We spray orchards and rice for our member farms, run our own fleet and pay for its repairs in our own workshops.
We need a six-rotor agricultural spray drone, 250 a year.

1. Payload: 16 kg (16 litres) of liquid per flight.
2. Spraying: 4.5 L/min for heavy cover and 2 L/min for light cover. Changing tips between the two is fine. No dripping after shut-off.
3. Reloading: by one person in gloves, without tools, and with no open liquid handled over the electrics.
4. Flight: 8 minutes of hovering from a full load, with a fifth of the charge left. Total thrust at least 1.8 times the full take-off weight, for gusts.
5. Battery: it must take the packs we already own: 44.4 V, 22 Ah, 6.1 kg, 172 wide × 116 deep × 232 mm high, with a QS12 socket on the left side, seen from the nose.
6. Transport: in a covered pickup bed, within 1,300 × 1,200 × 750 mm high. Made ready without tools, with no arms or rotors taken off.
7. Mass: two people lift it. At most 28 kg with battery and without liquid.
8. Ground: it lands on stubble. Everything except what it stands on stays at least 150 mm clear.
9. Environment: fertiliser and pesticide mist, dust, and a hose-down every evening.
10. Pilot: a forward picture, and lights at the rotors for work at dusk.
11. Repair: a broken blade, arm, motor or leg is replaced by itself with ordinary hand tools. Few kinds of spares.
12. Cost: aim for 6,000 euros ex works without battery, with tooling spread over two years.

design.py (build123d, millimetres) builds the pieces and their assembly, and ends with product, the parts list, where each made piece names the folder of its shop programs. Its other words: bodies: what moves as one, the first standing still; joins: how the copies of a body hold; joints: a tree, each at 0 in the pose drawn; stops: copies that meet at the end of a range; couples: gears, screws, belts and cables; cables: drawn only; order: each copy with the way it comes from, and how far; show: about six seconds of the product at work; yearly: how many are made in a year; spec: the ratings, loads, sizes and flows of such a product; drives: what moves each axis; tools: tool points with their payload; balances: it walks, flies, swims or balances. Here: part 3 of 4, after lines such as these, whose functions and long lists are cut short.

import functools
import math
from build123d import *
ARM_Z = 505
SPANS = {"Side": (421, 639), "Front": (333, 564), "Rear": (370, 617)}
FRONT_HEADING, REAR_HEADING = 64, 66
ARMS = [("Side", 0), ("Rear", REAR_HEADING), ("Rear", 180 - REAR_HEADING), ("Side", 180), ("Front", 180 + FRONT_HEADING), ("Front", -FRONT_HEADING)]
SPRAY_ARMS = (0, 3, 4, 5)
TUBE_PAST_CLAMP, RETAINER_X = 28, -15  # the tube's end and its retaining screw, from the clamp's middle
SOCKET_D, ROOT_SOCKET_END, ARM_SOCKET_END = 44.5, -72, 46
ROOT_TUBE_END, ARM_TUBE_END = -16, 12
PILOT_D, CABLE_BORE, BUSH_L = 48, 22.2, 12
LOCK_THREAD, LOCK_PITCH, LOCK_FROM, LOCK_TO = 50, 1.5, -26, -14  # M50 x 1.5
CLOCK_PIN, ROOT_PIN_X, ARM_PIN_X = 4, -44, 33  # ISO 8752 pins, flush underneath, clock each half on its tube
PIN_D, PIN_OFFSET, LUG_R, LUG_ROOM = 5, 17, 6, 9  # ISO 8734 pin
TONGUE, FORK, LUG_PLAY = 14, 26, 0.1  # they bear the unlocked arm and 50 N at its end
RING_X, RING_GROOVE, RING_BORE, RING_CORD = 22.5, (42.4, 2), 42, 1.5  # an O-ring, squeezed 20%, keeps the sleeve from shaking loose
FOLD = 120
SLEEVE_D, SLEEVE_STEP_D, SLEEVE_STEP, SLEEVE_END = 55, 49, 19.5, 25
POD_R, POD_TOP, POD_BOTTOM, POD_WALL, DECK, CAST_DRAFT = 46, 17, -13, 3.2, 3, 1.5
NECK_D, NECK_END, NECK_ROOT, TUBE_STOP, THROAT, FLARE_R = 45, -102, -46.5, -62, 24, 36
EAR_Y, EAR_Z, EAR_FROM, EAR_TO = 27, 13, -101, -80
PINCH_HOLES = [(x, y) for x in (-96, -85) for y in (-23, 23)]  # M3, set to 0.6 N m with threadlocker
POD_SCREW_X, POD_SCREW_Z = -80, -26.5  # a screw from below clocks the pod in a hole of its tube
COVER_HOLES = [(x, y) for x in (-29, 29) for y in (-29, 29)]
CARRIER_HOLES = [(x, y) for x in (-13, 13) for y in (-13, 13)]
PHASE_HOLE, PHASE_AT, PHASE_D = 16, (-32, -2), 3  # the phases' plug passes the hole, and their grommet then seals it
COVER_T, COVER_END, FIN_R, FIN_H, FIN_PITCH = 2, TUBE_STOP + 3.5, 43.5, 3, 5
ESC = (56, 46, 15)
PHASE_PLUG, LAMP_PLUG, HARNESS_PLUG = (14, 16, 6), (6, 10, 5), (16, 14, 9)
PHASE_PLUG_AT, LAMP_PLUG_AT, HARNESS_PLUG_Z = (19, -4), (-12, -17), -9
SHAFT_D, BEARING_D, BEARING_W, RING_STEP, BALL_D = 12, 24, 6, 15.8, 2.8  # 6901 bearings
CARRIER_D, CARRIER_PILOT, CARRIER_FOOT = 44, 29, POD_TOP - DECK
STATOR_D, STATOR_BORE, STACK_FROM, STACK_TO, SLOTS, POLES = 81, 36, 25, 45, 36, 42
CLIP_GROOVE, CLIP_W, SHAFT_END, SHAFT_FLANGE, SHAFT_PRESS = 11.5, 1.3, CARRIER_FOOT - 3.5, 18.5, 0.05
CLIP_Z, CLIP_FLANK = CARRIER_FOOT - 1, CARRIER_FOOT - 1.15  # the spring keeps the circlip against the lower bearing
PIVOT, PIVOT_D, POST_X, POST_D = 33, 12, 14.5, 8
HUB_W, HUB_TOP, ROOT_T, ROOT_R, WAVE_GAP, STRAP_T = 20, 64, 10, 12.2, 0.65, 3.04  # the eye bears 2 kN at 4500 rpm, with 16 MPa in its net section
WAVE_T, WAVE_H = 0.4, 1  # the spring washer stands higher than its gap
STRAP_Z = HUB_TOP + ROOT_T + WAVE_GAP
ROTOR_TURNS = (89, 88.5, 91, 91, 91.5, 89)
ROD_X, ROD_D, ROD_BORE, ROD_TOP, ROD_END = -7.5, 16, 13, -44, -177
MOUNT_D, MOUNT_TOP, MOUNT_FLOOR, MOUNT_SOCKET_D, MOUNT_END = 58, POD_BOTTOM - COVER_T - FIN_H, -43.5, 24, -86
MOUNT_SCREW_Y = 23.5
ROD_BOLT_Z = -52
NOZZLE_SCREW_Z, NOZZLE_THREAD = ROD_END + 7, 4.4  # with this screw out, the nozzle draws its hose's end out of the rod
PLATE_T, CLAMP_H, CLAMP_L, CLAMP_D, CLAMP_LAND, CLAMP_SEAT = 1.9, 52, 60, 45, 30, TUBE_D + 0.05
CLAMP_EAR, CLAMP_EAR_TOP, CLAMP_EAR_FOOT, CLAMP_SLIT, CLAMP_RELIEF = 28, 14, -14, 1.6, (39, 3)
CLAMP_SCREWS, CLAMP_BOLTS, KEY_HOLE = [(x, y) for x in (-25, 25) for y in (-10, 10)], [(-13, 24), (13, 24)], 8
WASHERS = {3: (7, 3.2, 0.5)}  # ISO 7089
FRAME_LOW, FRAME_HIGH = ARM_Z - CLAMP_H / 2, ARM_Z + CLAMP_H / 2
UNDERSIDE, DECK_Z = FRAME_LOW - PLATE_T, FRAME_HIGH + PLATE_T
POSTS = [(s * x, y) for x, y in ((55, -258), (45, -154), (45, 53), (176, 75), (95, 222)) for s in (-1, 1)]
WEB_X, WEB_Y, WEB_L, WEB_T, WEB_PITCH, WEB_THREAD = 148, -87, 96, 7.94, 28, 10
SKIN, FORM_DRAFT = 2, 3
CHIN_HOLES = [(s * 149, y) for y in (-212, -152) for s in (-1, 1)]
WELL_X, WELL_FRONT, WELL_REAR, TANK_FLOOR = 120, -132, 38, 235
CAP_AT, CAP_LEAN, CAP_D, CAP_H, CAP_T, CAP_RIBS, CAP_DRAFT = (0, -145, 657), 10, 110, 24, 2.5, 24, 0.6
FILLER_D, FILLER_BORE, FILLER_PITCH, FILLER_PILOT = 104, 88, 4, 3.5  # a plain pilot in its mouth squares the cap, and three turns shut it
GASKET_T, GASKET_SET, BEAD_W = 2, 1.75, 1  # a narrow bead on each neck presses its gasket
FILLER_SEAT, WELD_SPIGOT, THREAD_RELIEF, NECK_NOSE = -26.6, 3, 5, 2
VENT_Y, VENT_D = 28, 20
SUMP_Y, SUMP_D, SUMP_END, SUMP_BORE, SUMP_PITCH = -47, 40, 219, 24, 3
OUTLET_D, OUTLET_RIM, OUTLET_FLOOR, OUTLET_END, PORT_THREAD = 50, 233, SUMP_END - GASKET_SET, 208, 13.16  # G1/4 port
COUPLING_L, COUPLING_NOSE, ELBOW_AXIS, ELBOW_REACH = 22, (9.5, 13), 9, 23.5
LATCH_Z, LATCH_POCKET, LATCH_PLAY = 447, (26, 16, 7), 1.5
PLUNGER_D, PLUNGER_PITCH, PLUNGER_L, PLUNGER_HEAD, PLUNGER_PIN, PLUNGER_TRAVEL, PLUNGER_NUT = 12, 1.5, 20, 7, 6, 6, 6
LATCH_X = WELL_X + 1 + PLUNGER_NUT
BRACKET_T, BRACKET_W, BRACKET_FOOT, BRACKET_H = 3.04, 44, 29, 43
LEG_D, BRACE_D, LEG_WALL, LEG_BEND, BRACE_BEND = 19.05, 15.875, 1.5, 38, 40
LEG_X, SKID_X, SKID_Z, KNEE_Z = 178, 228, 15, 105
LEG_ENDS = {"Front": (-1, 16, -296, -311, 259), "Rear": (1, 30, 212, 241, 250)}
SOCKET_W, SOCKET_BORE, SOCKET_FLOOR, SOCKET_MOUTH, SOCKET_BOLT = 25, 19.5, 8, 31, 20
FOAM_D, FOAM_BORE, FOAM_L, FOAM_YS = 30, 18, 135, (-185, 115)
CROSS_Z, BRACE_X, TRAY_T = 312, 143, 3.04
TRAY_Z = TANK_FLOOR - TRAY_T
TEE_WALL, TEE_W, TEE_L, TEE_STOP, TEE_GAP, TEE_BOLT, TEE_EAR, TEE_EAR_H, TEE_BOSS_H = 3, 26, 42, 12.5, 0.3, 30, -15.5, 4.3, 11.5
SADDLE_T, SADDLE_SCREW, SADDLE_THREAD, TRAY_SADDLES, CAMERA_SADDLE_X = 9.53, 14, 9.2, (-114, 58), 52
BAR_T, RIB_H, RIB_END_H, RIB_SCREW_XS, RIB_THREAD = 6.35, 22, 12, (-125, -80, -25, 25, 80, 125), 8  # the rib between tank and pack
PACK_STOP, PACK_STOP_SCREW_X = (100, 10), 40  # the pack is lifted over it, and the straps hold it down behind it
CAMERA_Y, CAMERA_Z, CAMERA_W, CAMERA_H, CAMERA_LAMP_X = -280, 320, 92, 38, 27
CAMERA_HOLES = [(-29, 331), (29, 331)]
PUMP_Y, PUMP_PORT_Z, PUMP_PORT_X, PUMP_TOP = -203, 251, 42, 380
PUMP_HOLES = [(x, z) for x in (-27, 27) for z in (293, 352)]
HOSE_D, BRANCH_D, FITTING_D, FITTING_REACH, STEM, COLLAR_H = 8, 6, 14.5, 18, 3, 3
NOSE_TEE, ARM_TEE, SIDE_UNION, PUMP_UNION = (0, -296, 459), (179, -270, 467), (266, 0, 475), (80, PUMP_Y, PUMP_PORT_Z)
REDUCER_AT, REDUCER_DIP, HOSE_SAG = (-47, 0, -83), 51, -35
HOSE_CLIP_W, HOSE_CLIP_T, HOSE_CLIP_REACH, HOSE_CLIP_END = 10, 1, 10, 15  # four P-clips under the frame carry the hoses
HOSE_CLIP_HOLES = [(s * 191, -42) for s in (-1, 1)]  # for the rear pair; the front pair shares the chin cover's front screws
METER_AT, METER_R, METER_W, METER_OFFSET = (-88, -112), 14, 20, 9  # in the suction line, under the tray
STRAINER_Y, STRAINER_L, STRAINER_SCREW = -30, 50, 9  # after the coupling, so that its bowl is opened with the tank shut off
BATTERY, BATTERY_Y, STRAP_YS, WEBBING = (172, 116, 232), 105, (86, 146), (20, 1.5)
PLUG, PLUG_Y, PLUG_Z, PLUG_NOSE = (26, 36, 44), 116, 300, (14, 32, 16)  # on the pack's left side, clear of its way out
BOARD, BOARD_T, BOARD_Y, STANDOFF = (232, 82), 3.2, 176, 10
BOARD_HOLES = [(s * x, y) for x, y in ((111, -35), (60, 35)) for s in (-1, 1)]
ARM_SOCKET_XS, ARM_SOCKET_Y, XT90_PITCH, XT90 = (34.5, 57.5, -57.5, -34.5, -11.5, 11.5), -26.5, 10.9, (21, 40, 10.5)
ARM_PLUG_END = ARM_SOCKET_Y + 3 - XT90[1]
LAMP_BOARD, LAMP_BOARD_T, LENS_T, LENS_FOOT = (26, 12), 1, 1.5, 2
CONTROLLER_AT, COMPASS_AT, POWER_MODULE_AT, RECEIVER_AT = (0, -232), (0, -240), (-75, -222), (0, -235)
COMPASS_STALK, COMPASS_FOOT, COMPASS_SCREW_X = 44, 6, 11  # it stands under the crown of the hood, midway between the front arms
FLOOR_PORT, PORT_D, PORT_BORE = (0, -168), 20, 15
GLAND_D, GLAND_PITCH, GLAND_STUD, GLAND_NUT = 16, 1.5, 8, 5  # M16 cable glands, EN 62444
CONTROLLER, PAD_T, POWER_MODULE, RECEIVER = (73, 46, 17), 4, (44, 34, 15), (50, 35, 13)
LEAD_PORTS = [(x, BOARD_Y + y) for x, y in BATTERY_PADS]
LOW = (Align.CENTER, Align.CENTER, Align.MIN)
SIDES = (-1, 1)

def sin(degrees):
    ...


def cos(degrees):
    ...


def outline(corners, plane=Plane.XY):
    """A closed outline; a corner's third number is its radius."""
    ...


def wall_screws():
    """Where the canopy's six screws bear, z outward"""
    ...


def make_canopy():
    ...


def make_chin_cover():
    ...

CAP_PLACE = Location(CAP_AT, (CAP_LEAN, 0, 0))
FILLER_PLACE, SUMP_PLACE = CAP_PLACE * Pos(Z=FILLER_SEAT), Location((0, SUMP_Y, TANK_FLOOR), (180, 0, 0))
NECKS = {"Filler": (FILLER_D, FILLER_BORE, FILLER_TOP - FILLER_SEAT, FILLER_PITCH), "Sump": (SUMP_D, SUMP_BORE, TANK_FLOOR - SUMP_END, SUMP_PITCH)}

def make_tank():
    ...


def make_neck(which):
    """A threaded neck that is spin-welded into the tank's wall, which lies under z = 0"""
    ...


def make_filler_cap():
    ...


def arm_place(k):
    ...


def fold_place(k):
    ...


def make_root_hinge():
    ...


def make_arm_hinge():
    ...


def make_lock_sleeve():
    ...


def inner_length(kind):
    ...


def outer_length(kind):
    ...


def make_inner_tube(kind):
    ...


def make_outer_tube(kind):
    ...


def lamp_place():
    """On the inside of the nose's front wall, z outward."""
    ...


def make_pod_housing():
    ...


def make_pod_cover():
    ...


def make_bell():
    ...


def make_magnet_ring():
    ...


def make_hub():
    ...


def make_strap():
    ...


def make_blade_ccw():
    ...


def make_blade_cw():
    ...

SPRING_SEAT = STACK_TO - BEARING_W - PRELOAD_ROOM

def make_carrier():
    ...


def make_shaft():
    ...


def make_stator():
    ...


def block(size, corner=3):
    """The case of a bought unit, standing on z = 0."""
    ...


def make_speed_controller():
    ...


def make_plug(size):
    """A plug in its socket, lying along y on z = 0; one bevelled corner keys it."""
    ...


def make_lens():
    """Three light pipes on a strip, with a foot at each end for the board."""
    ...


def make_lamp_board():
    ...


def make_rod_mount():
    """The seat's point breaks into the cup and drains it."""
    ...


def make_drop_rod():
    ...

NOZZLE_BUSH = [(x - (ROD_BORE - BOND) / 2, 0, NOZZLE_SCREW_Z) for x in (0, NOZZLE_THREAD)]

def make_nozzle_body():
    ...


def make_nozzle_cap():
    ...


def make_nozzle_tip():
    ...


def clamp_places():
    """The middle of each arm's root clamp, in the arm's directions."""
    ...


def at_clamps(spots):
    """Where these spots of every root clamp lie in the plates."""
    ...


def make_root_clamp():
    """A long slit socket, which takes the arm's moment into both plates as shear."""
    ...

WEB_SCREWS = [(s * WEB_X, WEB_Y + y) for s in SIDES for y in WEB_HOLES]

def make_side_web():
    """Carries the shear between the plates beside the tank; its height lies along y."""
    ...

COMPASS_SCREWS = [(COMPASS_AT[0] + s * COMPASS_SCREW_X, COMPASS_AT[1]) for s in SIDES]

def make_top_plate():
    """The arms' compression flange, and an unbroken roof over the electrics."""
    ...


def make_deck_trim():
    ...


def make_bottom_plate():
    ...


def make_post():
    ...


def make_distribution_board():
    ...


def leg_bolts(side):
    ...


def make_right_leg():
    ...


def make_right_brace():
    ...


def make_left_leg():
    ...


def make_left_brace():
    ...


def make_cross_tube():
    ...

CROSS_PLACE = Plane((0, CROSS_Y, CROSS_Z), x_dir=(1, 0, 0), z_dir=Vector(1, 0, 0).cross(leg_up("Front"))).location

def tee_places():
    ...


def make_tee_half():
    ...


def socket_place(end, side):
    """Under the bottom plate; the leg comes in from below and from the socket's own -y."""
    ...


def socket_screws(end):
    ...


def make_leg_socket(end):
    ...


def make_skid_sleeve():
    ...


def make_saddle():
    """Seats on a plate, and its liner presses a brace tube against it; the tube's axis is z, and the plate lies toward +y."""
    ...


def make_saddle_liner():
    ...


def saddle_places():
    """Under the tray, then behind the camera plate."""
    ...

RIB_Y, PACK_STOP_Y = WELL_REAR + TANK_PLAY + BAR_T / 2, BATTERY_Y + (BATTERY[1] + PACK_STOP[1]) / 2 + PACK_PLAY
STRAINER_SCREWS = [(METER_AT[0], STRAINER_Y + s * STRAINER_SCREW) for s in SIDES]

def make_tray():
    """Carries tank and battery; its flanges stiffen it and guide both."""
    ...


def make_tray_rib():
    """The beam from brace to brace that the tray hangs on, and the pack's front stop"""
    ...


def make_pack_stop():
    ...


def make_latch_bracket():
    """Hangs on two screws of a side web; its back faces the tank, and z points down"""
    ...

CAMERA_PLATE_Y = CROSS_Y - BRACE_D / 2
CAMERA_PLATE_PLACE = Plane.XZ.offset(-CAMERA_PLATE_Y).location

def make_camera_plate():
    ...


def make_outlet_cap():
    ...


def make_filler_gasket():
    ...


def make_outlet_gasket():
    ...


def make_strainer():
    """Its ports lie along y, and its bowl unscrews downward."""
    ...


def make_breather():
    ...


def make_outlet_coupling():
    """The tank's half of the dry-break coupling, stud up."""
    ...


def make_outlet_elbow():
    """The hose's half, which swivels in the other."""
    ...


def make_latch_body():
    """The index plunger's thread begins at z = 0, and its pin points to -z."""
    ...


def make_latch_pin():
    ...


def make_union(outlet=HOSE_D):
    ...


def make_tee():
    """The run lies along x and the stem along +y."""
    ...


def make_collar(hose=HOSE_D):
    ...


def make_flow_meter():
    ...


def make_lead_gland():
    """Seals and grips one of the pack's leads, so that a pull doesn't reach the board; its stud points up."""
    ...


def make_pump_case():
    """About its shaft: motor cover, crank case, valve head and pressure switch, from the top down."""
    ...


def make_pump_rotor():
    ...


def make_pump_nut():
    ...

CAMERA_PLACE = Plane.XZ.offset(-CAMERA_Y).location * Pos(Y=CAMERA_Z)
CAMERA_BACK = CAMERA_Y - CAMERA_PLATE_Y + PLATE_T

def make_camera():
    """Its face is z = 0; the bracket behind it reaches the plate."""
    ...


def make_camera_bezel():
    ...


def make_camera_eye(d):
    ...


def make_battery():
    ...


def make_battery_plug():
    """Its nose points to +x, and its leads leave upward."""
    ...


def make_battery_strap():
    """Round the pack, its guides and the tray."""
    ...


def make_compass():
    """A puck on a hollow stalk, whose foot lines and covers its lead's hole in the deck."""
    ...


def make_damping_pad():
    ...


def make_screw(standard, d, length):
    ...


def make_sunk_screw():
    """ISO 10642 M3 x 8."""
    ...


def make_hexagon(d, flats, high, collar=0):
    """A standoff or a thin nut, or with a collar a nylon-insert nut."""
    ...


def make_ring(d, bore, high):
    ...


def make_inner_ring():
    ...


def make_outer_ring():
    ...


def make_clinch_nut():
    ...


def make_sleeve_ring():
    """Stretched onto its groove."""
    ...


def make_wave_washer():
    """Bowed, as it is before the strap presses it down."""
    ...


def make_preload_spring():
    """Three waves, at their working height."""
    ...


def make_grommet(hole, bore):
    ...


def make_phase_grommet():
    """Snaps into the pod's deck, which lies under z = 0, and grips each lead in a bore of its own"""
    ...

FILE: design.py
def make_hose_clip():
    """Closed round its hose, which runs along y; the legs point to +x and lie against a face above"""
    r = HOSE_D / 2 + HOSE_CLIP_T
    with BuildPart() as clip:
        with BuildSketch(Plane.XZ):
            Circle(r)
            with Locations((0, r)):
                Rectangle(HOSE_CLIP_END, 2 * HOSE_CLIP_T, align=(Align.MIN, Align.MAX))
            Circle(HOSE_D / 2, mode=Mode.SUBTRACT)
        extrude(amount=HOSE_CLIP_W / 2, both=True)
        fillet(clip.edges().filter_by(Axis.Z).group_by(Axis.X)[-1], 4)
        with Locations((HOSE_CLIP_REACH, 0)):
            Hole(1.7)
    return clip.part


def make_cable_bush():
    """Lines the way through a hinge half; its flange lies at x = 0"""
    r = CABLE_BORE / 2
    with BuildPart() as bush:
        revolve(outline([(-1, r - 1.5), (-1, r + 1.5), (0, r + 1.5), (0, r + 0.02), (BUSH_L - 0.5, r + 0.02), (BUSH_L, r - 0.5), (BUSH_L, r - 1.5, 0.8)]), Axis.X)
    return bush.part


def make_hinge_pin():
    with BuildPart() as pin:
        Cylinder(PIN_D / 2, FORK, align=LOW)
        chamfer(pin.edges().filter_by(GeomType.CIRCLE), 0.5)
    return pin.part


def make_circlip():
    inner = CLIP_GROOVE / 2
    with BuildPart() as clip:
        with BuildSketch():
            with Locations((0, 0.36)):
                Circle(inner + 1.44)
            with Locations((-3.35, -0.6 * inner), (3.35, -0.6 * inner)):
                Rectangle(3.4, inner + 3.3, align=(Align.CENTER, Align.MAX))
            Circle(inner + 3.3, mode=Mode.INTERSECT)
            Circle(inner, mode=Mode.SUBTRACT)
            Rectangle(3.3, 20, align=(Align.CENTER, Align.MAX), mode=Mode.SUBTRACT)
            with Locations((-3.35, -6.5), (3.35, -6.5)):
                Circle(0.85, mode=Mode.SUBTRACT)
        extrude(amount=1)
    return clip.part


# ---------------------------------------------------------------- where everything stands

SIX = range(6)
ARM = [arm_place(k) for k in SIX]
FOLDS = [fold_place(k) for k in SIX]
HUBS = [place * Rot(Z=turn) for place, turn in zip(ARM, ROTOR_TURNS)]
PIVOTS = [hub * Rot(Z=a) * Pos(PIVOT, 0, HUB_TOP + ROOT_T / 2) for hub in HUBS for a in (0, 180)]
BEARINGS = [place * Pos(Z=z) for place in ARM for z in (CARRIER_FOOT, STACK_TO - BEARING_W)]
RODS = [ARM[k] * Pos(X=ROD_X) for k in SPRAY_ARMS]
KINDS = {kind: [k for k in SIX if ARMS[k][0] == kind] for kind in SPANS}
FLIP = Rot(X=180)
LEG_BOLTS = [Location(at, (0, 90 * s, 0)) for s in SIDES for at in leg_bolts(s)]
BOARD_PLACE = Pos(0, BOARD_Y, FRAME_LOW + STANDOFF)
COUPLING_PLACE = Pos(0, SUMP_Y, OUTLET_END)
ELBOW_PLACE = COUPLING_PLACE * Pos(Z=-COUPLING_L) * Rot(Z=-90)
STRAINER_PLACE = Pos(METER_AT[0], STRAINER_Y, TRAY_Z - METER_W / 2)
LATCHES = [Location((s * (LATCH_X - PLUNGER_NUT), WEB_Y, LATCH_Z), (0, 90 * s, 0)) for s in SIDES]
PUMP_PLACE = Pos(Y=PUMP_Y)
NOSE_TEE_PLACE = Plane(NOSE_TEE, x_dir=(1, 0, 0), z_dir=(0, 1, 0)).location
ARM_TEES = [Plane((s * ARM_TEE[0], *ARM_TEE[1:]), x_dir=(s * cos(FRONT_HEADING), -sin(FRONT_HEADING), 0), z_dir=(0, 0, -s)).location for s in SIDES]
UNIONS = [Location((s * SIDE_UNION[0], *SIDE_UNION[1:]), (0, 0, 90 - 90 * s)) for s in SIDES] + [Pos(PUMP_UNION)]
REDUCERS = [ARM[k] * Pos(REDUCER_AT) * Rot(Y=REDUCER_DIP) for k in SPRAY_ARMS]
TEE_PORTS = [Location(), Rot(Z=180), Rot(Z=90) * Pos(X=STEM)]
COVER_SCREWS = [*wall_screws(), *[Pos(x, y, UNDERSIDE - SKIN) * FLIP for x, y in CHIN_HOLES]]
PLATE_CLIP_SEATS = [Pos(x, y, UNDERSIDE) * FLIP for x, y in HOSE_CLIP_HOLES]
CLINCH_HOLES = [place * Pos(Z=-SKIN) for place in COVER_SCREWS] + PLATE_CLIP_SEATS
CLIP_SEATS = COVER_SCREWS[6:8] + PLATE_CLIP_SEATS
CLIP_SCREWS = [seat * Pos(Z=2 * HOSE_CLIP_T) for seat in CLIP_SEATS]
HOSE_CLIPS = [Location(seat.position, 90 + 90 * s) * Pos(-HOSE_CLIP_REACH, 0, -HOSE_D / 2 - HOSE_CLIP_T) for seat, s in zip(CLIP_SEATS, 2 * SIDES)]
METER_PLACE = Plane((*METER_AT, TRAY_Z - METER_W / 2), x_dir=(0, 0, 1), z_dir=(0, -1, 0)).location
BRACKET_SCREWS = [(x, y) for x, y in WEB_SCREWS if abs(y - WEB_Y) < BRACKET_W / 2]


def inner_tubes(kind):
    tube = make_inner_tube(kind)
    return [ARM[k] * Pos(X=-SPANS[kind][1] - TUBE_PAST_CLAMP) * tube for k in KINDS[kind]]


def outer_tubes(kind):
    tube = make_outer_tube(kind)
    return [FOLDS[k] * Pos(X=ARM_TUBE_END) * tube for k in KINDS[kind]]


if __name__ == "__main__":
    button = functools.partial(make_screw, "ISO7380")
    socket_head = functools.partial(make_screw, "ISO4762")
    nut3, latch_nut, standoff, sunk_screw = make_hexagon(3, 5.5, 2.4, 1.6), make_hexagon(PLUNGER_D, 18, PLUNGER_NUT), make_hexagon(3, 5.5, STANDOFF), make_sunk_screw()
    washer3, clinch_nut, sleeve_ring, liner = make_ring(*WASHERS[3]), make_clinch_nut(), make_sleeve_ring(), make_saddle_liner()
    post, side_web, root_clamp, lead_gland, gland_nut = make_post(), make_side_web(), make_root_clamp(), make_lead_gland(), make_hexagon(GLAND_D, 22, GLAND_NUT)
    arm_socket, phase_plug, lamp_plug, harness_plug = make_plug(XT90), make_plug(PHASE_PLUG), make_plug(LAMP_PLUG), make_plug(HARNESS_PLUG)
    phase_grommet, hose_clip = make_phase_grommet(), make_hose_clip()
    latch_bracket, latch_body, latch_pin, preload_spring, clocking_pin = make_latch_bracket(), make_latch_body(), make_latch_pin(), make_preload_spring(), make_ring(CLOCK_PIN, 2.4, CLOCK_PIN)
    root_hinge, arm_hinge, hinge_pin, cable_bush, lock_sleeve = make_root_hinge(), make_arm_hinge(), make_hinge_pin(), make_cable_bush(), make_lock_sleeve()
    pod_housing, pod_cover, speed_controller, lens, lamp_board = make_pod_housing(), make_pod_cover(), make_speed_controller(), make_lens(), make_lamp_board()
    carrier, stator, shaft, bell, magnet_ring, circlip = make_carrier(), make_stator(), make_shaft(), make_bell(), make_magnet_ring(), make_circlip()
    inner_ring, outer_ring, wave_washer = make_inner_ring(), make_outer_ring(), make_wave_washer()
    hub, strap, blade_ccw, blade_cw = make_hub(), make_strap(), make_blade_ccw(), make_blade_cw()
    rod_mount, drop_rod, nozzle_body, nozzle_cap, nozzle_tip = make_rod_mount(), make_drop_rod(), make_nozzle_body(), make_nozzle_cap(), make_nozzle_tip()
    front_socket, rear_socket, skid_sleeve, tee_half, saddle = make_leg_socket("Front"), make_leg_socket("Rear"), make_skid_sleeve(), make_tee_half(), make_saddle()
    tee, union, reducer, collar, small_collar = make_tee(), make_union(), make_union(BRANCH_D), make_collar(), make_collar(BRANCH_D)
    pump_nut, camera_lamp, battery_strap = make_pump_nut(), make_camera_eye(11), make_battery_strap()
    assembly = Compound(children=[
        Pos(Z=UNDERSIDE) * make_bottom_plate(),  # Bottom plate-1

        Pos(Z=FRAME_HIGH) * make_top_plate(),  # Top plate-1
        *[Pos(x, y, FRAME_LOW) * post for x, y in POSTS],  # Post
        *[Pos(x, y, z) * turn * button(4, 10) for z, turn in ((UNDERSIDE, FLIP), (DECK_Z, Location())) for x, y in POSTS],  # Post screw
        *[Pos(s * WEB_X, WEB_Y, ARM_Z) * Plane.YZ.offset(-WEB_T / 2).location * side_web for s in SIDES],  # Side web
        *[Pos(x, y, z) * turn * button(4, 10) for z, turn in ((UNDERSIDE, FLIP), (DECK_Z, Location())) for x, y in WEB_SCREWS if z == DECK_Z or (x, y) not in BRACKET_SCREWS],  # Web screw
        *[Location((s * LATCH_X, WEB_Y, UNDERSIDE), 90 - 90 * s) * FLIP * latch_bracket for s in SIDES],  # Latch bracket
        *[Pos(x, y, UNDERSIDE - BRACKET_T) * FLIP * button(4, 12) for x, y in BRACKET_SCREWS],  # Bracket screw
        *[place * latch_body for place in LATCHES],  # Latch body
        *[place * latch_pin for place in LATCHES],  # Latch pin
        *[place * Pos(Z=z) * latch_nut for place in LATCHES for z in (PLUNGER_NUT + BRACKET_T, 0)],  # Latch nut
        *[place * root_clamp for place in clamp_places()],  # Root clamp
        *[Pos(x, y, z) * turn * button(5, 8) for z, turn in ((UNDERSIDE, FLIP), (DECK_Z, Location())) for x, y in at_clamps(CLAMP_SCREWS)],  # Plate screw
        *[Pos(x, y, ARM_Z + CLAMP_EAR_TOP) * socket_head(4, 25) for x, y in at_clamps(CLAMP_BOLTS)],  # Clamp bolt
        *[Pos(x, y, DECK_Z) * button(3, 10) for x, y in at_clamps([(RETAINER_X, 0)])],  # Retaining screw
        Pos(Z=DECK_Z) * make_deck_trim(),  # Deck trim-1
        Pos(*FLOOR_PORT, FRAME_LOW) * make_grommet(PORT_D, PORT_BORE),  # Grommet-1
        *[Pos(x, y, UNDERSIDE) * lead_gland for x, y in LEAD_PORTS],  # Lead gland
        *[Pos(x, y, FRAME_LOW) * gland_nut for x, y in LEAD_PORTS],  # Gland nut
        Location() * make_canopy(),  # Canopy-1
        *[place * Pos(Z=WASHERS[3][2]) * button(3, 6) for place in COVER_SCREWS[:6]],  # Canopy screw
        Location() * make_chin_cover(),  # Chin cover-1
        *[place * Pos(Z=WASHERS[3][2]) * button(3, 6) for place in COVER_SCREWS[8:]],  # Chin screw
        *[place * hose_clip for place in HOSE_CLIPS],  # Hose clip
        *[place * Pos(Z=WASHERS[3][2]) * button(3, 8) for place in CLIP_SCREWS],  # Clip screw
        *[place * washer3 for place in COVER_SCREWS[:6] + COVER_SCREWS[8:] + CLIP_SCREWS],  # Skin washer
        *[place * Pos(Z=-PLATE_T) * FLIP * clinch_nut for place in CLINCH_HOLES],  # Clinch nut
        *inner_tubes("Side"),  # Side inner tube
        *inner_tubes("Front"),  # Front inner tube
        *inner_tubes("Rear"),  # Rear inner tube
        *outer_tubes("Side"),  # Side outer tube
        *outer_tubes("Front"),  # Front outer tube
        *outer_tubes("Rear"),  # Rear outer tube
        *[place * root_hinge for place in FOLDS],  # Root hinge
        *[place * arm_hinge for place in FOLDS],  # Arm hinge
        *[place * Pos(0, PIN_OFFSET, -FORK / 2) * hinge_pin for place in FOLDS],  # Hinge pin
        *[place * Pos(x, 0, 0.2 - SOCKET_D / 2) * clocking_pin for place in FOLDS for x in (ROOT_PIN_X, ARM_PIN_X)],  # Clocking pin
        *[place * seat * cable_bush for place in FOLDS for seat in (Pos(X=ROOT_TUBE_END), Pos(X=ARM_TUBE_END) * Rot(Z=180))],  # Cable bush
        *[place * Plane.YZ.offset(RING_X).location * sleeve_ring for place in FOLDS],  # Sleeve ring
        *[place * lock_sleeve for place in FOLDS],  # Lock sleeve
        *[place * pod_housing for place in ARM],  # Pod housing
        *[place * Pos(*PHASE_AT, POD_TOP) * phase_grommet for place in ARM],  # Phase grommet
        *[place * Pos(x, y, EAR_Z) * socket_head(3, 20) for place in ARM for x, y in PINCH_HOLES],  # Pinch screw
        *[place * Pos(POD_SCREW_X, 0, POD_SCREW_Z) * FLIP * button(4, 8) for place in ARM],  # Pod screw
        *[place * pod_cover for place in ARM],  # Pod cover
        *[place * Pos(x, y, POD_BOTTOM - COVER_T) * FLIP * button(3, 8) for place in ARM for x, y in COVER_HOLES],  # Cover screw
        *[place * Pos(Z=POD_BOTTOM) * speed_controller for place in ARM],  # Speed controller
        *[place * Pos(*PHASE_PLUG_AT, POD_BOTTOM + ESC[2]) * phase_plug for place in ARM],  # Phase socket
        *[place * Location((*LAMP_PLUG_AT, POD_BOTTOM + ESC[2]), 90) * lamp_plug for place in ARM],  # Lamp socket
        *[place * Location((-(ESC[0] + HARNESS_PLUG[1]) / 2, 0, HARNESS_PLUG_Z), 90) * harness_plug for place in ARM],  # Harness socket
        *[place * lamp_place() * lens for place in ARM],  # Lens
        *[place * lamp_place() * Pos(Z=-LENS_T - LENS_FOOT - LAMP_BOARD_T) * lamp_board for place in ARM],  # Lamp board
        *[place * carrier for place in ARM],  # Carrier
        *[place * Pos(x, y, CARRIER_FOOT) * FLIP * socket_head(3, 8) for place in ARM for x, y in CARRIER_HOLES],  # Carrier screw
        *[place * stator for place in ARM],  # Stator
        *[place * outer_ring for place in BEARINGS],  # Bearing outer ring
        *[place * inner_ring for place in BEARINGS],  # Bearing inner ring
        *[place * Pos(Z=SPRING_SEAT) * preload_spring for place in ARM],  # Preload washer
        *[place * shaft for place in ARM],  # Shaft
        *[place * Pos(Z=CLIP_Z) * circlip for place in ARM],  # Circlip
        *[place * bell for place in HUBS],  # Bell
        *[place * magnet_ring for place in ARM],  # Magnet ring
        *[place * hub for place in HUBS],  # Hub
        *[place * blade_ccw for n, place in enumerate(PIVOTS) if n // 2 % 2 == 0],  # Anticlockwise blade
        *[place * blade_cw for n, place in enumerate(PIVOTS) if n // 2 % 2 == 1],  # Clockwise blade
        *[place * Pos(Z=(ROOT_T + WAVE_GAP - WAVE_H) / 2) * wave_washer for place in PIVOTS],  # Wave washer
        *[place * Pos(Z=STRAP_Z) * strap for place in HUBS],  # Blade strap
        *[place * Pos(s * POST_X, 0, STRAP_Z + STRAP_T) * socket_head(4, 30) for place in HUBS for s in SIDES],  # Hub screw
        *[place * Pos(Z=STRAP_Z + STRAP_T) * button(4, 25) for place in HUBS],  # Shaft screw
        *[place * Pos(s * PIVOT, 0, STRAP_Z + STRAP_T) * button(4, 12) for place in HUBS for s in SIDES],  # Pivot screw
        *[place * rod_mount for place in RODS],  # Rod mount
        *[place * Pos(0, s * MOUNT_SCREW_Y, MOUNT_FLOOR) * FLIP * button(3, 30) for place in RODS for s in SIDES],  # Mount screw
        *[place * drop_rod for place in RODS],  # Drop rod
        *[place * Location((MOUNT_SOCKET_D / 2, 0, ROD_BOLT_Z), (0, 90, 0)) * button(3, 30) for place in RODS],  # Rod bolt
        *[place * Location((-MOUNT_SOCKET_D / 2, 0, ROD_BOLT_Z), (0, -90, 0)) * nut3 for place in RODS],  # Rod nut
        *[place * Location((-ROD_D / 2, 0, NOZZLE_SCREW_Z), (0, -90, 0)) * button(3, 5) for place in RODS],  # Nozzle screw
        *[place * nozzle_body for place in RODS],  # Nozzle body
        *[place * nozzle_cap for place in RODS],  # Nozzle cap
        *[place * nozzle_tip for place in RODS],  # Nozzle tip
        *[socket_place("Front", s) * front_socket for s in SIDES],  # Front socket
        *[socket_place("Rear", s) * rear_socket for s in SIDES],  # Rear socket
        *[socket_place(end, s) * Pos(0, y, PLATE_T) * button(4, 8) for s in SIDES for end in LEG_ENDS for y in socket_screws(end)],  # Socket screw
        Location() * make_left_leg(),  # Left leg-1
        Location() * make_right_leg(),  # Right leg-1
        *[place * Pos(Z=SOCKET_W / 2) * button(3, 30) for place in LEG_BOLTS],  # Leg bolt
        *[place * Pos(Z=-SOCKET_W / 2) * FLIP * nut3 for place in LEG_BOLTS],  # Leg nut
        *[Location((s * SKID_X, y, SKID_Z), (90, 0, 0)) * skid_sleeve for s in SIDES for y in FOAM_YS],  # Skid sleeve
        Location() * make_left_brace(),  # Left brace-1
        Location() * make_right_brace(),  # Right brace-1
        CROSS_PLACE * make_cross_tube(),  # Cross tube-1
        *[place * turn * tee_half for place in tee_places() for turn in (Location(), FLIP)],  # Tee half
        *[place * Pos(TEE_EAR, 0, TEE_EAR_H) * button(3, 14) for place in tee_places()],  # Ear bolt
        *[place * Pos(TEE_BOLT, 0, TEE_BOSS_H) * button(3, 30) for place in tee_places()],  # Tee bolt
        *[place * Pos(x, 0, -z) * FLIP * nut3 for place in tee_places() for x, z in ((TEE_EAR, TEE_EAR_H), (TEE_BOLT, TEE_BOSS_H))],  # Tee nut
        *[place * Pos(Z=-SADDLE_T / 2) * saddle for place in saddle_places()],  # Saddle
        *[place * liner for place in saddle_places()],  # Saddle liner
        *[place * Location((s * SADDLE_SCREW, BRACE_D / 2 + (TRAY_T if n < 4 else PLATE_T), 0), (-90, 0, 0)) * button(3, 10) for n, place in enumerate(saddle_places()) for s in SIDES],  # Saddle screw
        Pos(Z=TRAY_Z) * make_tray(),  # Tray-1
        Pos(0, RIB_Y + BAR_T / 2, TANK_FLOOR) * Rot(X=90) * make_tray_rib(),  # Tray rib-1
        *[Pos(x, RIB_Y, TRAY_Z) * FLIP * button(3, 10) for x in RIB_SCREW_XS],  # Rib screw
        Pos(0, PACK_STOP_Y, TANK_FLOOR) * make_pack_stop(),  # Pack stop-1
        *[Pos(s * PACK_STOP_SCREW_X, PACK_STOP_Y, TRAY_Z) * FLIP * button(3, 8) for s in SIDES],  # Pack stop screw
        CAMERA_PLATE_PLACE * make_camera_plate(),  # Camera plate-1
        CAMERA_PLACE * make_camera(),  # Camera-1
        CAMERA_PLACE * make_camera_bezel(),  # Camera bezel-1
        CAMERA_PLACE * make_camera_eye(14),  # Camera lens-1
        *[CAMERA_PLACE * Pos(X=s * CAMERA_LAMP_X) * camera_lamp for s in SIDES],  # Camera lamp
        *[CAMERA_PLATE_PLACE * Pos(x, z) * FLIP * button(3, 8) for x, z in CAMERA_HOLES],  # Camera screw
        PUMP_PLACE * make_pump_case(),  # Pump case-1
        PUMP_PLACE * make_pump_rotor(),  # Pump rotor-1
        *[PUMP_PLACE * Location((0, 0, PUMP_PORT_Z), (0, 0, a)) * pump_nut for a in (0, 180)],  # Pump nut
        *[CAMERA_PLATE_PLACE * Pos(x, z, PLATE_T) * button(3, 8) for x, z in PUMP_HOLES],  # Pump screw
        Location() * make_tank(),  # Tank-1
        FILLER_PLACE * make_neck("Filler"),  # Filler neck-1
        SUMP_PLACE * make_neck("Sump"),  # Sump neck-1
        CAP_PLACE * make_filler_cap(),  # Filler cap-1
        CAP_PLACE * Pos(Z=-CAP_T - GASKET_T) * make_filler_gasket(),  # Filler gasket-1
        CAP_PLACE * Pos(Y=VENT_Y) * make_breather(),  # Breather-1
        Pos(Y=SUMP_Y) * make_outlet_cap(),  # Outlet cap-1
        Pos(0, SUMP_Y, OUTLET_FLOOR) * make_outlet_gasket(),  # Outlet gasket-1
        COUPLING_PLACE * make_outlet_coupling(),  # Outlet coupling-1
        ELBOW_PLACE * make_outlet_elbow(),  # Outlet elbow-1
        STRAINER_PLACE * make_strainer(),  # Strainer-1
        *[Pos(x, y, TANK_FLOOR - 0.04) * sunk_screw for x, y in STRAINER_SCREWS],  # Strainer screw
        METER_PLACE * make_flow_meter(),  # Flow meter-1
        *[place * tee for place in (NOSE_TEE_PLACE, *ARM_TEES)],  # Hose tee
        *[place * turn * collar for place in (NOSE_TEE_PLACE, *ARM_TEES) for turn in TEE_PORTS],  # Tee collar
        *[place * union for place in UNIONS],  # Hose union
        *[place * turn * collar for place in UNIONS for turn in TEE_PORTS[:2]],  # Union collar
        *[place * reducer for place in REDUCERS],  # Hose reducer
        *[place * Rot(Z=180) * collar for place in REDUCERS],  # Reducer inlet collar
        *[place * small_collar for place in REDUCERS],  # Reducer outlet collar
        BOARD_PLACE * make_distribution_board(),  # Distribution board-1
        *[BOARD_PLACE * Pos(x, ARM_PLUG_END + XT90[1] / 2, BOARD_T) * arm_socket for x in ARM_SOCKET_XS],  # Arm socket
        *[BOARD_PLACE * Pos(x, y, -STANDOFF) * standoff for x, y in BOARD_HOLES],  # Standoff
        *[BOARD_PLACE * Pos(x, y, -STANDOFF - PLATE_T) * FLIP * button(3, 6) for x, y in BOARD_HOLES],  # Standoff screw
        *[BOARD_PLACE * Pos(x, y, BOARD_T) * button(3, 8) for x, y in BOARD_HOLES],  # Board screw
        Pos(*CONTROLLER_AT, FRAME_LOW) * make_damping_pad(),  # Damping pad-1
        Pos(*CONTROLLER_AT, FRAME_LOW + PAD_T) * block(CONTROLLER),  # Flight controller-1
        Pos(*COMPASS_AT, DECK_Z) * make_compass(),  # Compass-1
        *[Pos(x, y, FRAME_HIGH) * FLIP * button(3, 6) for x, y in COMPASS_SCREWS],  # Compass screw
        Pos(*POWER_MODULE_AT, FRAME_LOW) * block(POWER_MODULE),  # Power module-1
        Pos(*RECEIVER_AT, UNDERSIDE) * FLIP * block(RECEIVER),  # Receiver-1
        Pos(0, BATTERY_Y, TANK_FLOOR) * make_battery(),  # Battery-1
        Pos(-BATTERY[0] / 2, PLUG_Y, PLUG_Z) * make_battery_plug(),  # Battery plug-1
        *[Pos(0, y, TRAY_Z) * battery_strap for y in STRAP_YS],  # Battery strap
    ])


# ---------------------------------------------------------------- the product

def xyz(point):
    return [round(v, 3) + 0.0 for v in point]


def spot(place, *point):
    return xyz((place * Pos(*point)).position)


def way(place, *direction):
    return [round(v, 6) + 0.0 for v in (place * Pos(*direction)).position - place.position]


def each(name, count, first=0):
    return [f"{name}-{first + n + 1}" for n in range(count)]


def of(k, *names, per=1):
    """The copies that belong to the k-th arm, rod or clamp."""
    return [copy for name in names for copy in each(name, per, k * per)]


def tube(k, part):
    kind = ARMS[k][0]
    return f"{kind} {part} tube-{KINDS[kind].index(k) + 1}"


def blades(k):
    return of(k // 2, "Clockwise blade" if k % 2 else "Anticlockwise blade", per=2)


def made(name, material, finish, **more):
    return {name: {"folder": name.lower().replace(" ", "_"), "material": material, "finish": finish, **more}}


def bought(name, text, material, finish, grams, **more):
    return {name: {"bought": text, "material": material, "finish": finish, "grams": round(grams, 1), **more}}


def standard(size, *names):
    return {name: {"bought": size} for name in names}


def stainless(size, *names, finish="blackened steel"):
    return {name: {"bought": size, "material": "stainless steel A2", "finish": finish} for name in names}


def screw_thread(male, d, pitch, start, end):
    return {"male": male, "d": d, "pitch": pitch, "from": xyz(start), "to": xyz(end)}


ALLOY, SHEET, BLACK, DARK, NYLON, RED, PURPLE = "aluminium 6061-T6", "aluminium 5052-H32", "#1e1e20 anodised", "#2b2b2d anodised", "#252527 plastic", "#e8141c plastic", "#3b2a8c plastic"
CARBON, NATURAL, GUNMETAL, PAINTED, TUBE_GRAMS = "#2a2a2c plastic", "#b9b7b6 plastic", "#38383a anodised", "#2b2b2d paint", 0.281
MOTOR = "frameless brushless outrunner motor 8120, 100 rpm/V, 44.4 V 80 A, 3.4 N m"
NOZZLE = "anti-drip flat-fan nozzle 110-04, 6 mm push-in, 4 bar, with an M3 brass insert and a spare 110-02 tip for low rates"
PUMP = "diaphragm pump 5 L/min with 4 bar pressure switch, brushless motor 44.4 V 60 W and its controller"
CAMERA = "pilot's camera 12 V 4 W with two LED lamps"
TEE, UNION, REDUCER = "push-in tee, 8 mm tube, 10 bar", "push-in union, 8 mm tube, 10 bar", "push-in reducer, 8 to 6 mm tube, 10 bar"
COUPLING = "acetal dry-break quick coupling, both halves valved: G1/4 body with O-ring and thumb latch, swivel elbow for 8 mm push-in hose, 8 bar"
LATCH = "stainless index plunger M12x1.5, pin 6, travel 6, with rest position"

# Every screw in a tapped hole is set with medium thread-locking compound; the sleeves' threads are greased; all boards are lacquered against the spray.
PIECES = {
    **made("Bottom plate", SHEET, BLACK), **made("Top plate", ALLOY, BLACK), **made("Post", ALLOY, BLACK), **made("Root clamp", ALLOY, BLACK),
    **made("Side web", ALLOY, BLACK), **made("Latch bracket", SHEET, BLACK), **made("Tray rib", ALLOY, BLACK), **made("Pack stop", ALLOY, BLACK),
    **made("Canopy", "ASA", RED), **made("Chin cover", "ASA", RED),
    **made("Root hinge", ALLOY, GUNMETAL, threads=[screw_thread(True, LOCK_THREAD, LOCK_PITCH, (LOCK_FROM, 0, 0), (LOCK_TO, 0, 0))]), **made("Arm hinge", ALLOY, GUNMETAL),
    **made("Lock sleeve", ALLOY, GUNMETAL, threads=[screw_thread(False, LOCK_THREAD, LOCK_PITCH, (LOCK_FROM, 0, 0), (LOCK_TO, 0, 0))]),
    **made("Pod housing", "aluminium A380", PAINTED), **made("Pod cover", "aluminium A380", PAINTED), **made("Lens", "PC", "#5fe03a plastic"), **made("Lamp board", "FR4", "green plastic"),
    **made("Carrier", ALLOY, BLACK), **made("Shaft", "stainless steel 303", "stainless steel"), **made("Bell", ALLOY, DARK), **made("Hub", ALLOY, BLACK), **made("Blade strap", ALLOY, BLACK),
    **made("Anticlockwise blade", "PA6-GF30", "#3a3838 plastic"), **made("Clockwise blade", "PA6-GF30", "#3a3838 plastic"), **made("Rod mount", "PA6-GF30", NYLON),
    **made("Front socket", ALLOY, BLACK), **made("Rear socket", ALLOY, BLACK), **made("Left leg", ALLOY, DARK), **made("Right leg", ALLOY, DARK),
    **made("Left brace", ALLOY, DARK), **made("Right brace", ALLOY, DARK), **made("Cross tube", ALLOY, DARK), **made("Skid sleeve", "foam", "black rubber"),
    **made("Tee half", "PA6-GF30", NYLON), **made("Saddle", ALLOY, BLACK), **made("Tray", SHEET, BLACK), **made("Camera plate", ALLOY, BLACK),
    **made("Tank", "HDPE", NATURAL),
    **{name: piece for which, (d, _, length, pitch) in NECKS.items() for name, piece in made(f"{which} neck", "HDPE", NATURAL, threads=[screw_thread(True, d, pitch, (0, 0, length - NECK_NOSE), (0, 0, 0))]).items()},
    **made("Filler cap", "PP", "#29b2e8 plastic", threads=[screw_thread(False, FILLER_D, FILLER_PITCH, (0, 0, FILLER_PILOT - CAP_H), (0, 0, -CAP_T - THREAD_RELIEF))]),
    **made("Outlet cap", "acetal (POM)", NYLON, threads=[screw_thread(False, SUMP_D, SUMP_PITCH, (0, 0, OUTLET_RIM), (0, 0, OUTLET_FLOOR + THREAD_RELIEF))]),
    **made("Filler gasket", "rubber EPDM", "black rubber"), **made("Outlet gasket", "rubber EPDM", "black rubber"), **made("Distribution board", "FR4", "green plastic"),
    **{name: piece for kind in SPANS for part, length in (("inner", inner_length(kind)), ("outer", outer_length(kind)))
       for name, piece in bought(f"{kind} {part} tube", f"carbon fibre tube 40 x 37 x {length}, drilled", "carbon fibre", CARBON, TUBE_GRAMS * length).items()},
    **bought("Drop rod", f"carbon fibre nozzle rod 16 x 13 x {ROD_TOP - ROD_END}, slotted and drilled", "carbon fibre", CARBON, 13),
    **bought("Stator", MOTOR, "steel", "copper", 390), **bought("Magnet ring", MOTOR, "steel", PAINTED, 165),
    **bought("Speed controller", "field-oriented speed controller 44.4 V 80 A, potted, with 12 V lamp output", "aluminium", BLACK, 90),
    **bought("Nozzle body", NOZZLE, "PA6", NYLON, 25, threads=[screw_thread(False, 3, 0.5, *NOZZLE_BUSH)]),
    **bought("Nozzle cap", NOZZLE, "PA6", "#1fa855 plastic", 7), **bought("Nozzle tip", NOZZLE, "acetal (POM)", "#1fa855 plastic", 2),
    **bought("Pump case", PUMP, "PP", NYLON, 290, threads=[screw_thread(False, 3, 0.5, (x, CAMERA_PLATE_Y - PUMP_Y, z), (x, CAMERA_PLATE_Y - PUMP_Y + 9, z)) for x, z in PUMP_HOLES]),
    **bought("Pump rotor", PUMP, "steel", "steel", 80), **bought("Pump nut", PUMP, "PP", "#2a8cc8 plastic", 8),
    **bought("Camera", CAMERA, "ABS", NYLON, 70, threads=[screw_thread(False, 3, 0.5, (x, z - CAMERA_Z, CAMERA_BACK), (x, z - CAMERA_Z, CAMERA_BACK + 9)) for x, z in CAMERA_HOLES]),
    **bought("Camera bezel", CAMERA, "ABS", "white plastic", 6), **bought("Camera lens", CAMERA, "glass", "#dfe3e6 plastic", 1), **bought("Camera lamp", CAMERA, "PC", "#b5e04a plastic", 0.5),
    **bought("Hose tee", TEE, "PBT", NYLON, 9), **bought("Tee collar", TEE, "acetal (POM)", PURPLE, 0.5), **bought("Hose union", UNION, "PBT", NYLON, 6), **bought("Union collar", UNION, "acetal (POM)", PURPLE, 0.5),
    **bought("Hose reducer", REDUCER, "PBT", NYLON, 5), **bought("Reducer inlet collar", REDUCER, "acetal (POM)", PURPLE, 0.5), **bought("Reducer outlet collar", REDUCER, "acetal (POM)", PURPLE, 0.4),
    **bought("Outlet coupling", COUPLING, "acetal (POM)", NYLON, 14, threads=[screw_thread(True, PORT_THREAD, 1.337, (0, 0, 0), (0, 0, 7))]), **bought("Outlet elbow", COUPLING, "acetal (POM)", NYLON, 10),
    **bought("Latch body", LATCH, "stainless steel 303", "stainless steel", 16, threads=[screw_thread(True, PLUNGER_D, PLUNGER_PITCH, (0, 0, PLUNGER_L - 1), (0, 0, 0))]), **bought("Latch pin", LATCH, "stainless steel 303", NYLON, 16),
    **bought("Flow meter", "nylon turbine flow meter 5 V, 0.3 to 6 L/min, 8 mm push-in", "PA6", NYLON, 22),
    **bought("Strainer", "in-line suction strainer 50 mesh with screw-off bowl, 8 mm push-in, two M3 brass inserts", "PP", NYLON, 24,
             threads=[screw_thread(False, 3, 0.5, *[(0, s * STRAINER_SCREW, METER_W / 2 - z) for z in (0, 6)]) for s in SIDES]),
    **bought("Breather", "snap-in tank breather valve for a 12 mm hole", "PP", "#d8d8d4 plastic", 2),
    **bought("Battery", "lithium polymer pack 12S 44.4 V 22 Ah 25C, with protection board, thermistor, handle and QS12 socket", "ABS", "#303033 plastic", 6100),
    **bought("Battery plug", "QS12 anti-spark plug with angled hood, 250 A, 500 A peak", "PA6", NYLON, 70), **bought("Battery strap", "rubber-faced hook-and-loop battery strap 20 x 900", "fabric", "black fabric", 18),
    **bought("Arm socket", "XT90PW board socket with its plug, 90 A", "PA6", "yellow plastic", 16), **bought("Harness socket", "keyed socket with its plug, two power poles of 80 A and two signal pins", "PA6", "yellow plastic", 8),
    **bought("Phase socket", "keyed three-pole socket with its plug, 80 A", "PA6", "yellow plastic", 7), **bought("Lamp socket", "keyed two-pole socket with its plug, 2 A", "PA6", "white plastic", 0.4),
    **bought("Flight controller", "agricultural flight controller 5 V 3 W, with inertial unit and barometer", "aluminium", DARK, 87),
    **bought("Damping pad", "self-adhesive damping foam 70 x 44 x 4", "foam", "black rubber", 2),
    **bought("Compass", f"satellite receiver with compass, 5 V 0.5 W, on a {COMPASS_STALK} mm stalk with two M3 brass inserts", "ABS", NYLON, 48,
             threads=[screw_thread(False, 3, 0.5, *[(s * COMPASS_SCREW_X, 0, z) for z in (0, COMPASS_FOOT)]) for s in SIDES]),
    **bought("Power module", "power module 44.4 V in, 5 V 3 A and 12 V 2 A out", "aluminium", DARK, 40), **bought("Receiver", "radio and video receiver 2.4 GHz, 12 V 2 W", "ABS", NYLON, 35),
    **bought("Grommet", "rubber grommet for a 20 mm hole, 20 x 15, 2 mm panel", "rubber", "black rubber", 2),
    **bought("Phase grommet", f"silicone sealing grommet for a {PHASE_HOLE} mm hole, {DECK} mm panel, for three {PHASE_D} mm leads, IP67", "silicone", "black rubber", 1.5),
    **bought("Hose clip", f"nylon P-clip {HOSE_D} mm, {HOSE_CLIP_W} wide, M3, black", "PA6", NYLON, 0.6),
    **bought("Deck trim", "self-adhesive EPDM edge profile 8 x 9, 820 long", "rubber EPDM", "black rubber", 45),
    **bought("Clocking pin", f"stainless slotted spring pin ISO 8752 {CLOCK_PIN} x {CLOCK_PIN}", "stainless spring steel 301", "stainless steel", 0.3),
    **bought("Preload washer", "wave spring washer for bearing 6901, 23.6 x 20 x 0.3, 1.3 high, 30 N at 0.5", "stainless spring steel 301", "stainless steel", 0.3, flexible=True),
    **bought("Cable bush", f"nylon cable bush for a {CABLE_BORE} mm hole, 19 bore, {BUSH_L} long", "PA6", NYLON, 1.4),
    **bought("Saddle liner", "self-adhesive EPDM strip 9 x 2, 27 long", "rubber EPDM", "black rubber", 0.6),
    **bought("Lead gland", "nylon cable gland M16x1.5 for 5 to 10 mm, IP68", "PA6", NYLON, 6, threads=[screw_thread(True, GLAND_D, GLAND_PITCH, (0, 0, 0), (0, 0, GLAND_STUD))]),
    **bought("Gland nut", "nylon lock nut M16x1.5, 22 across flats", "PA6", NYLON, 1.5, threads=[screw_thread(False, GLAND_D, GLAND_PITCH, (0, 0, 0), (0, 0, GLAND_NUT))]),
    **bought("Hinge pin", f"hardened stainless dowel pin ISO 8734 {PIN_D} x {FORK}", "stainless steel 420", "stainless steel", 4),
    **bought("Wave washer", "curved spring washer 12.5 x 17.5 x 0.4, 1 high, 22 N at 0.65", "stainless spring steel 301", "stainless steel", 0.5, flexible=True),
    **bought("Circlip", "shaft circlip DIN 471 12 x 1, groove 11.5 x 1.1", "spring steel", "blackened spring steel", 0.5),
    **bought("Standoff", f"brass spacer pillar M3 x {STANDOFF}, tapped through", "brass", "brass", 1.7, threads=[screw_thread(False, 3, 0.5, (0, 0, 0), (0, 0, STANDOFF))]),
    **standard("BEARING 6901", "Bearing outer ring", "Bearing inner ring"), **standard(f"ORING {RING_BORE}x{RING_CORD}", "Sleeve ring"), **standard("CLINCH M3", "Clinch nut"),
    **stainless("ISO7089 M3", "Skin washer"),
    **stainless("ISO4035 M12x1.5", "Latch nut"), **stainless("ISO10511 M3", "Leg nut", "Tee nut", "Rod nut"),
    **stainless("ISO4762 M4x25", "Clamp bolt"), **stainless("ISO4762 M4x30", "Hub screw", finish="stainless steel"), **stainless("ISO4762 M3x20", "Pinch screw", finish="stainless steel"), **stainless("ISO4762 M3x8", "Carrier screw"),
    **stainless("ISO7380 M5x8", "Plate screw"), **stainless("ISO7380 M4x25", "Shaft screw"), **stainless("ISO7380 M4x12", "Pivot screw", "Bracket screw"),
    **stainless("ISO7380 M4x10", "Post screw", "Web screw"), **stainless("ISO7380 M4x8", "Socket screw", "Pod screw"),
    **stainless("ISO7380 M3x30", "Leg bolt", "Tee bolt"), **stainless("ISO7380 M3x30", "Mount screw", "Rod bolt", finish="stainless steel"), **stainless("ISO7380 M3x14", "Ear bolt"),
    **stainless("ISO7380 M3x10", "Retaining screw", "Saddle screw", "Rib screw"), **stainless("ISO7380 M3x8", "Cover screw", "Camera screw", "Pump screw", "Pack stop screw", "Board screw", "Clip screw"),

    **stainless("ISO7380 M3x6", "Canopy screw", "Chin screw", "Standoff screw", "Compass screw"), **stainless("ISO7380 M3x5", "Nozzle screw"), **stainless("ISO10642 M3x8", "Strainer screw"),
}


def nozzle(n):
    return of(n, "Nozzle body", "Nozzle cap", "Nozzle tip")


def reducer_of(n):
    return of(n, "Hose reducer", "Reducer inlet collar", "Reducer outlet collar")


POD_SOCKETS = ["Phase socket", "Lamp socket", "Harness socket"]


def arm_copies(k):
    copies = [tube(k, "outer"), of(k, "Cable bush", per=2)[1], *of(k, "Arm hinge", "Sleeve ring", "Pod housing", "Pod cover", "Speed controller", "Lens", "Lamp board", "Carrier", "Stator"),
              of(k, "Clocking pin", per=2)[1], *of(k, "Pod screw", "Preload washer", "Phase grommet", *POD_SOCKETS), *of(k, "Pinch screw", "Cover screw", "Carrier screw", per=4), *of(k, "Bearing outer ring", per=2)]
    if k in SPRAY_ARMS:
        n = SPRAY_ARMS.index(k)
        copies += [*of(n, "Rod mount", "Drop rod", "Rod bolt", "Rod nut", "Nozzle screw"), *of(n, "Mount screw", per=2), *nozzle(n), *reducer_of(n)]
    return copies


BODIES = {"frame": ["Bottom plate-1"], "pump rotor": ["Pump rotor-1"], "cap": ["Filler cap-1", "Filler gasket-1", "Breather-1"], "latch 1": ["Latch pin-1"], "latch 2": ["Latch pin-2"], "hose end": ["Outlet elbow-1"],
          "tank": ["Tank-1", "Filler neck-1", "Sump neck-1", "Outlet cap-1", "Outlet gasket-1", "Outlet coupling-1"]}
for k in SIX:
    BODIES |= {f"arm {k + 1}": arm_copies(k), f"sleeve {k + 1}": of(k, "Lock sleeve"), f"blade {k + 1}a": blades(k)[:1], f"blade {k + 1}b": blades(k)[1:],
               f"rotor {k + 1}": [*of(k, "Shaft", "Circlip", "Bell", "Magnet ring", "Hub", "Blade strap", "Shaft screw"), *of(k, "Bearing inner ring", "Wave washer", "Hub screw", "Pivot screw", per=2)]}

LEGS = ["Left leg-1", "Right leg-1"]
# Tees, unions and reducers hang in their hoses, which four clips hold to the frame.
JOINS = [["Damping pad-1", "Bottom plate-1", "glue"], ["Flight controller-1", "Damping pad-1", "glue"], ["Power module-1", "Bottom plate-1", "glue"], ["Deck trim-1", "Top plate-1", "glue"],
         ["Receiver-1", "Bottom plate-1", "glue"], ["Flow meter-1", "Tray-1", "glue"], ["Battery plug-1", "Battery-1", "press"], ["Breather-1", "Filler cap-1", "snap"],
         *[[f"{which} neck-1", "Tank-1", "weld"] for which in NECKS], *[[f"{which} gasket-1", f"{which} cap-1", "press"] for which in ("Filler", "Outlet")],
         *[[copy, "Distribution board-1", "solder"] for copy in each("Arm socket", 6)],
         ["Grommet-1", "Bottom plate-1", "snap"],
         *[[copy, *of(n, body), "press"] for body, count, names, per in (("Hose tee", 3, ["Tee collar"], 3), ("Hose union", 3, ["Union collar"], 2), ("Hose reducer", 4, ["Reducer inlet collar", "Reducer outlet collar"], 1))
           for n in range(count) for copy in of(n, *names, per=per)],
         *[[copy, "Bottom plate-1", "press"] for copy in each("Clinch nut", len(CLINCH_HOLES))], *[[*of(n, "Saddle liner", "Saddle"), "glue"] for n in range(6)],
         *[[copy, "Battery-1", "tie"] for copy in each("Battery strap", 2)],
         *[[copy, LEGS[n // 2], "press"] for n, copy in enumerate(each("Skid sleeve", 4))]]
for k in SIX:
    JOINS += [[*of(k, "Root hinge"), tube(k, "inner"), "glue"], [*of(k, "Arm hinge"), tube(k, "outer"), "glue"], [*of(k, "Hinge pin", "Root hinge"), "press"],
              [*of(k, "Root clamp"), tube(k, "inner"), "clamp"], [*of(k, "Pod housing"), tube(k, "outer"), "clamp"],
              *[[copy, half, "press"] for name in ("Cable bush", "Clocking pin") for copy, half in zip(of(k, name, per=2), of(k, "Root hinge", "Arm hinge"))],
              [*of(k, "Stator", "Carrier"), "glue"], [*of(k, "Magnet ring", "Bell"), "press"], [*of(k, "Shaft", "Bell"), "press"], [*of(k, "Circlip", "Shaft"), "snap"],
              [of(k, "Bearing outer ring", per=2)[0], *of(k, "Carrier"), "press"], [of(k, "Bearing inner ring", per=2)[1], *of(k, "Shaft"), "press"],
              *[[*of(k, name, "Speed controller"), "solder"] for name in POD_SOCKETS], [*of(k, "Phase grommet", "Pod housing"), "snap"],
              [*of(k, "Speed controller", "Pod cover"), "glue"], [*of(k, "Lens", "Pod housing"), "glue"], [*of(k, "Lamp board", "Lens"), "glue"]]

UP, DOWN = [0, 0, 1], [0, 0, -1]
UNLOCKED = 360 * 32
BLADE_SWINGS, SIDE_FOLDS, ROTOR_SPEED, PUMP_SPEED = ([-115.5, 121.5], [-121.5, 115.5]), {0: 107.5, 3: 103.3}, 4500 * 6, 3500 * 6
AHEAD = {0: FOLD, 2: 60, 3: FOLD}  # these arms fold behind the next one
TANK_LIFT, UNLATCHED = 420, {"latch 1": PLUNGER_TRAVEL, "latch 2": PLUNGER_TRAVEL}  # with its hose uncoupled and both knobs pulled, the tank lifts out shut


def parked(k):
    """An arm ready to fold: its sleeve run back, and both blades laid along it."""
    return {f"lock {k + 1}.turn": UNLOCKED, f"blade {k + 1}a": 90, f"blade {k + 1}b": -90}


JOINTS = [{"name": "pump", "type": "hinge", "on": "frame", "moves": "pump rotor", "at": [0, PUMP_Y, 350], "axis": UP},
          {"name": "cap", "type": "screw", "on": "tank", "moves": "cap", "at": xyz(CAP_AT), "axis": way(CAP_PLACE, 0, 0, 1), "pitch": FILLER_PITCH, "range": [0, 360 * 3.25], "comes_out": True},
          *[{"name": f"latch {n + 1}", "type": "slide", "on": "frame", "moves": f"latch {n + 1}", "at": spot(place, 0, 0, 0), "axis": way(place, 0, 0, 1), "range": [0, PLUNGER_TRAVEL], "holds_by": of(n, "Latch body", "Latch pin")}
            for n, place in enumerate(LATCHES)],
          {"name": "tank", "type": "slide", "on": "frame", "moves": "tank", "at": [0, SUMP_Y, DECK_Z], "axis": UP, "range": [0, TANK_LIFT], "comes_out": True, "holds_by": "hand", "after": UNLATCHED},
          {"name": "coupling", "type": "slide", "on": "tank", "moves": "hose end", "at": spot(ELBOW_PLACE, 0, 0, 0), "axis": DOWN, "range": [0, COUPLING_NOSE[1] + 2], "comes_out": True, "holds_by": ["Outlet coupling-1", "Outlet elbow-1"]}]
STOPS = [{"joint": "tank", "at": 0, "between": ["Tank-1", "Tray-1"]}]
# An open fold is locked by its sleeve. Unlocked it swings by hand, and the folded arms are strapped together for transport.
for k in SIX:
    n, run = k + 1, SPANS[ARMS[k][0]][0] + NECK_END - SLEEVE_END
    JOINTS += [{"name": f"fold {n}", "type": "hinge", "on": "frame", "moves": f"arm {n}", "at": spot(FOLDS[k], 0, PIN_OFFSET, 0), "axis": UP, "range": [0, SIDE_FOLDS.get(k, FOLD)], "holds_by": "hand",
                "after": {**parked(k), **parked((k + 1) % 6), **({f"fold {n + 1}": AHEAD[k]} if k in AHEAD else {})}},
               {"name": f"lock {n}", "type": "turn-slide", "on": f"arm {n}", "moves": f"sleeve {n}", "at": spot(FOLDS[k], 0, 0, 0), "axis": way(FOLDS[k], 1, 0, 0), "range": {"turn": [0, 360 * run / LOCK_PITCH], "slide": [0, run]}},
               {"name": f"rotor {n}", "type": "hinge", "on": f"arm {n}", "moves": f"rotor {n}", "at": spot(ARM[k], 0, 0, STACK_FROM), "axis": DOWN if k % 2 else UP},
               *[{"name": f"blade {n}{side}", "type": "hinge", "on": f"rotor {n}", "moves": f"blade {n}{side}", "at": spot(place, 0, 0, 0), "axis": UP, "range": BLADE_SWINGS[k % 2], "holds_by": [washer, blade]}
                 for side, place, washer, blade in zip("ab", PIVOTS[2 * k:], of(k, "Wave washer", per=2), blades(k))]]
    STOPS += [{"joint": f"fold {n}", "at": at, "between": of(k, "Arm hinge", "Root hinge")} for at in ([0] if k in SIDE_FOLDS else [0, FOLD])]
    STOPS += [{"joint": f"fold {n}", "at": SIDE_FOLDS[k], "between": [*of(k, "Pod housing"), *of(k + 1, "Root hinge")]}] if k in SIDE_FOLDS else []
    STOPS += [{"joint": f"blade {n}{side}", "at": at, "between": [blade, *of(k, "Hub")]} for side, blade in zip("ab", blades(k)) for at in BLADE_SWINGS[k % 2]]
    STOPS += [{"joint": f"lock {n}.slide", "at": at, "between": of(k, "Lock sleeve", other)} for at, other in ((0, "Arm hinge"), (run, "Pod housing"))]


def put(copies, source=None, travel=40, **more):
    return {"put": [copies] if isinstance(copies, str) else copies, **({"from": source, "travel": travel} if source else {}), **more}


def group(name, *steps):
    return {"group": name, "steps": list(steps)}
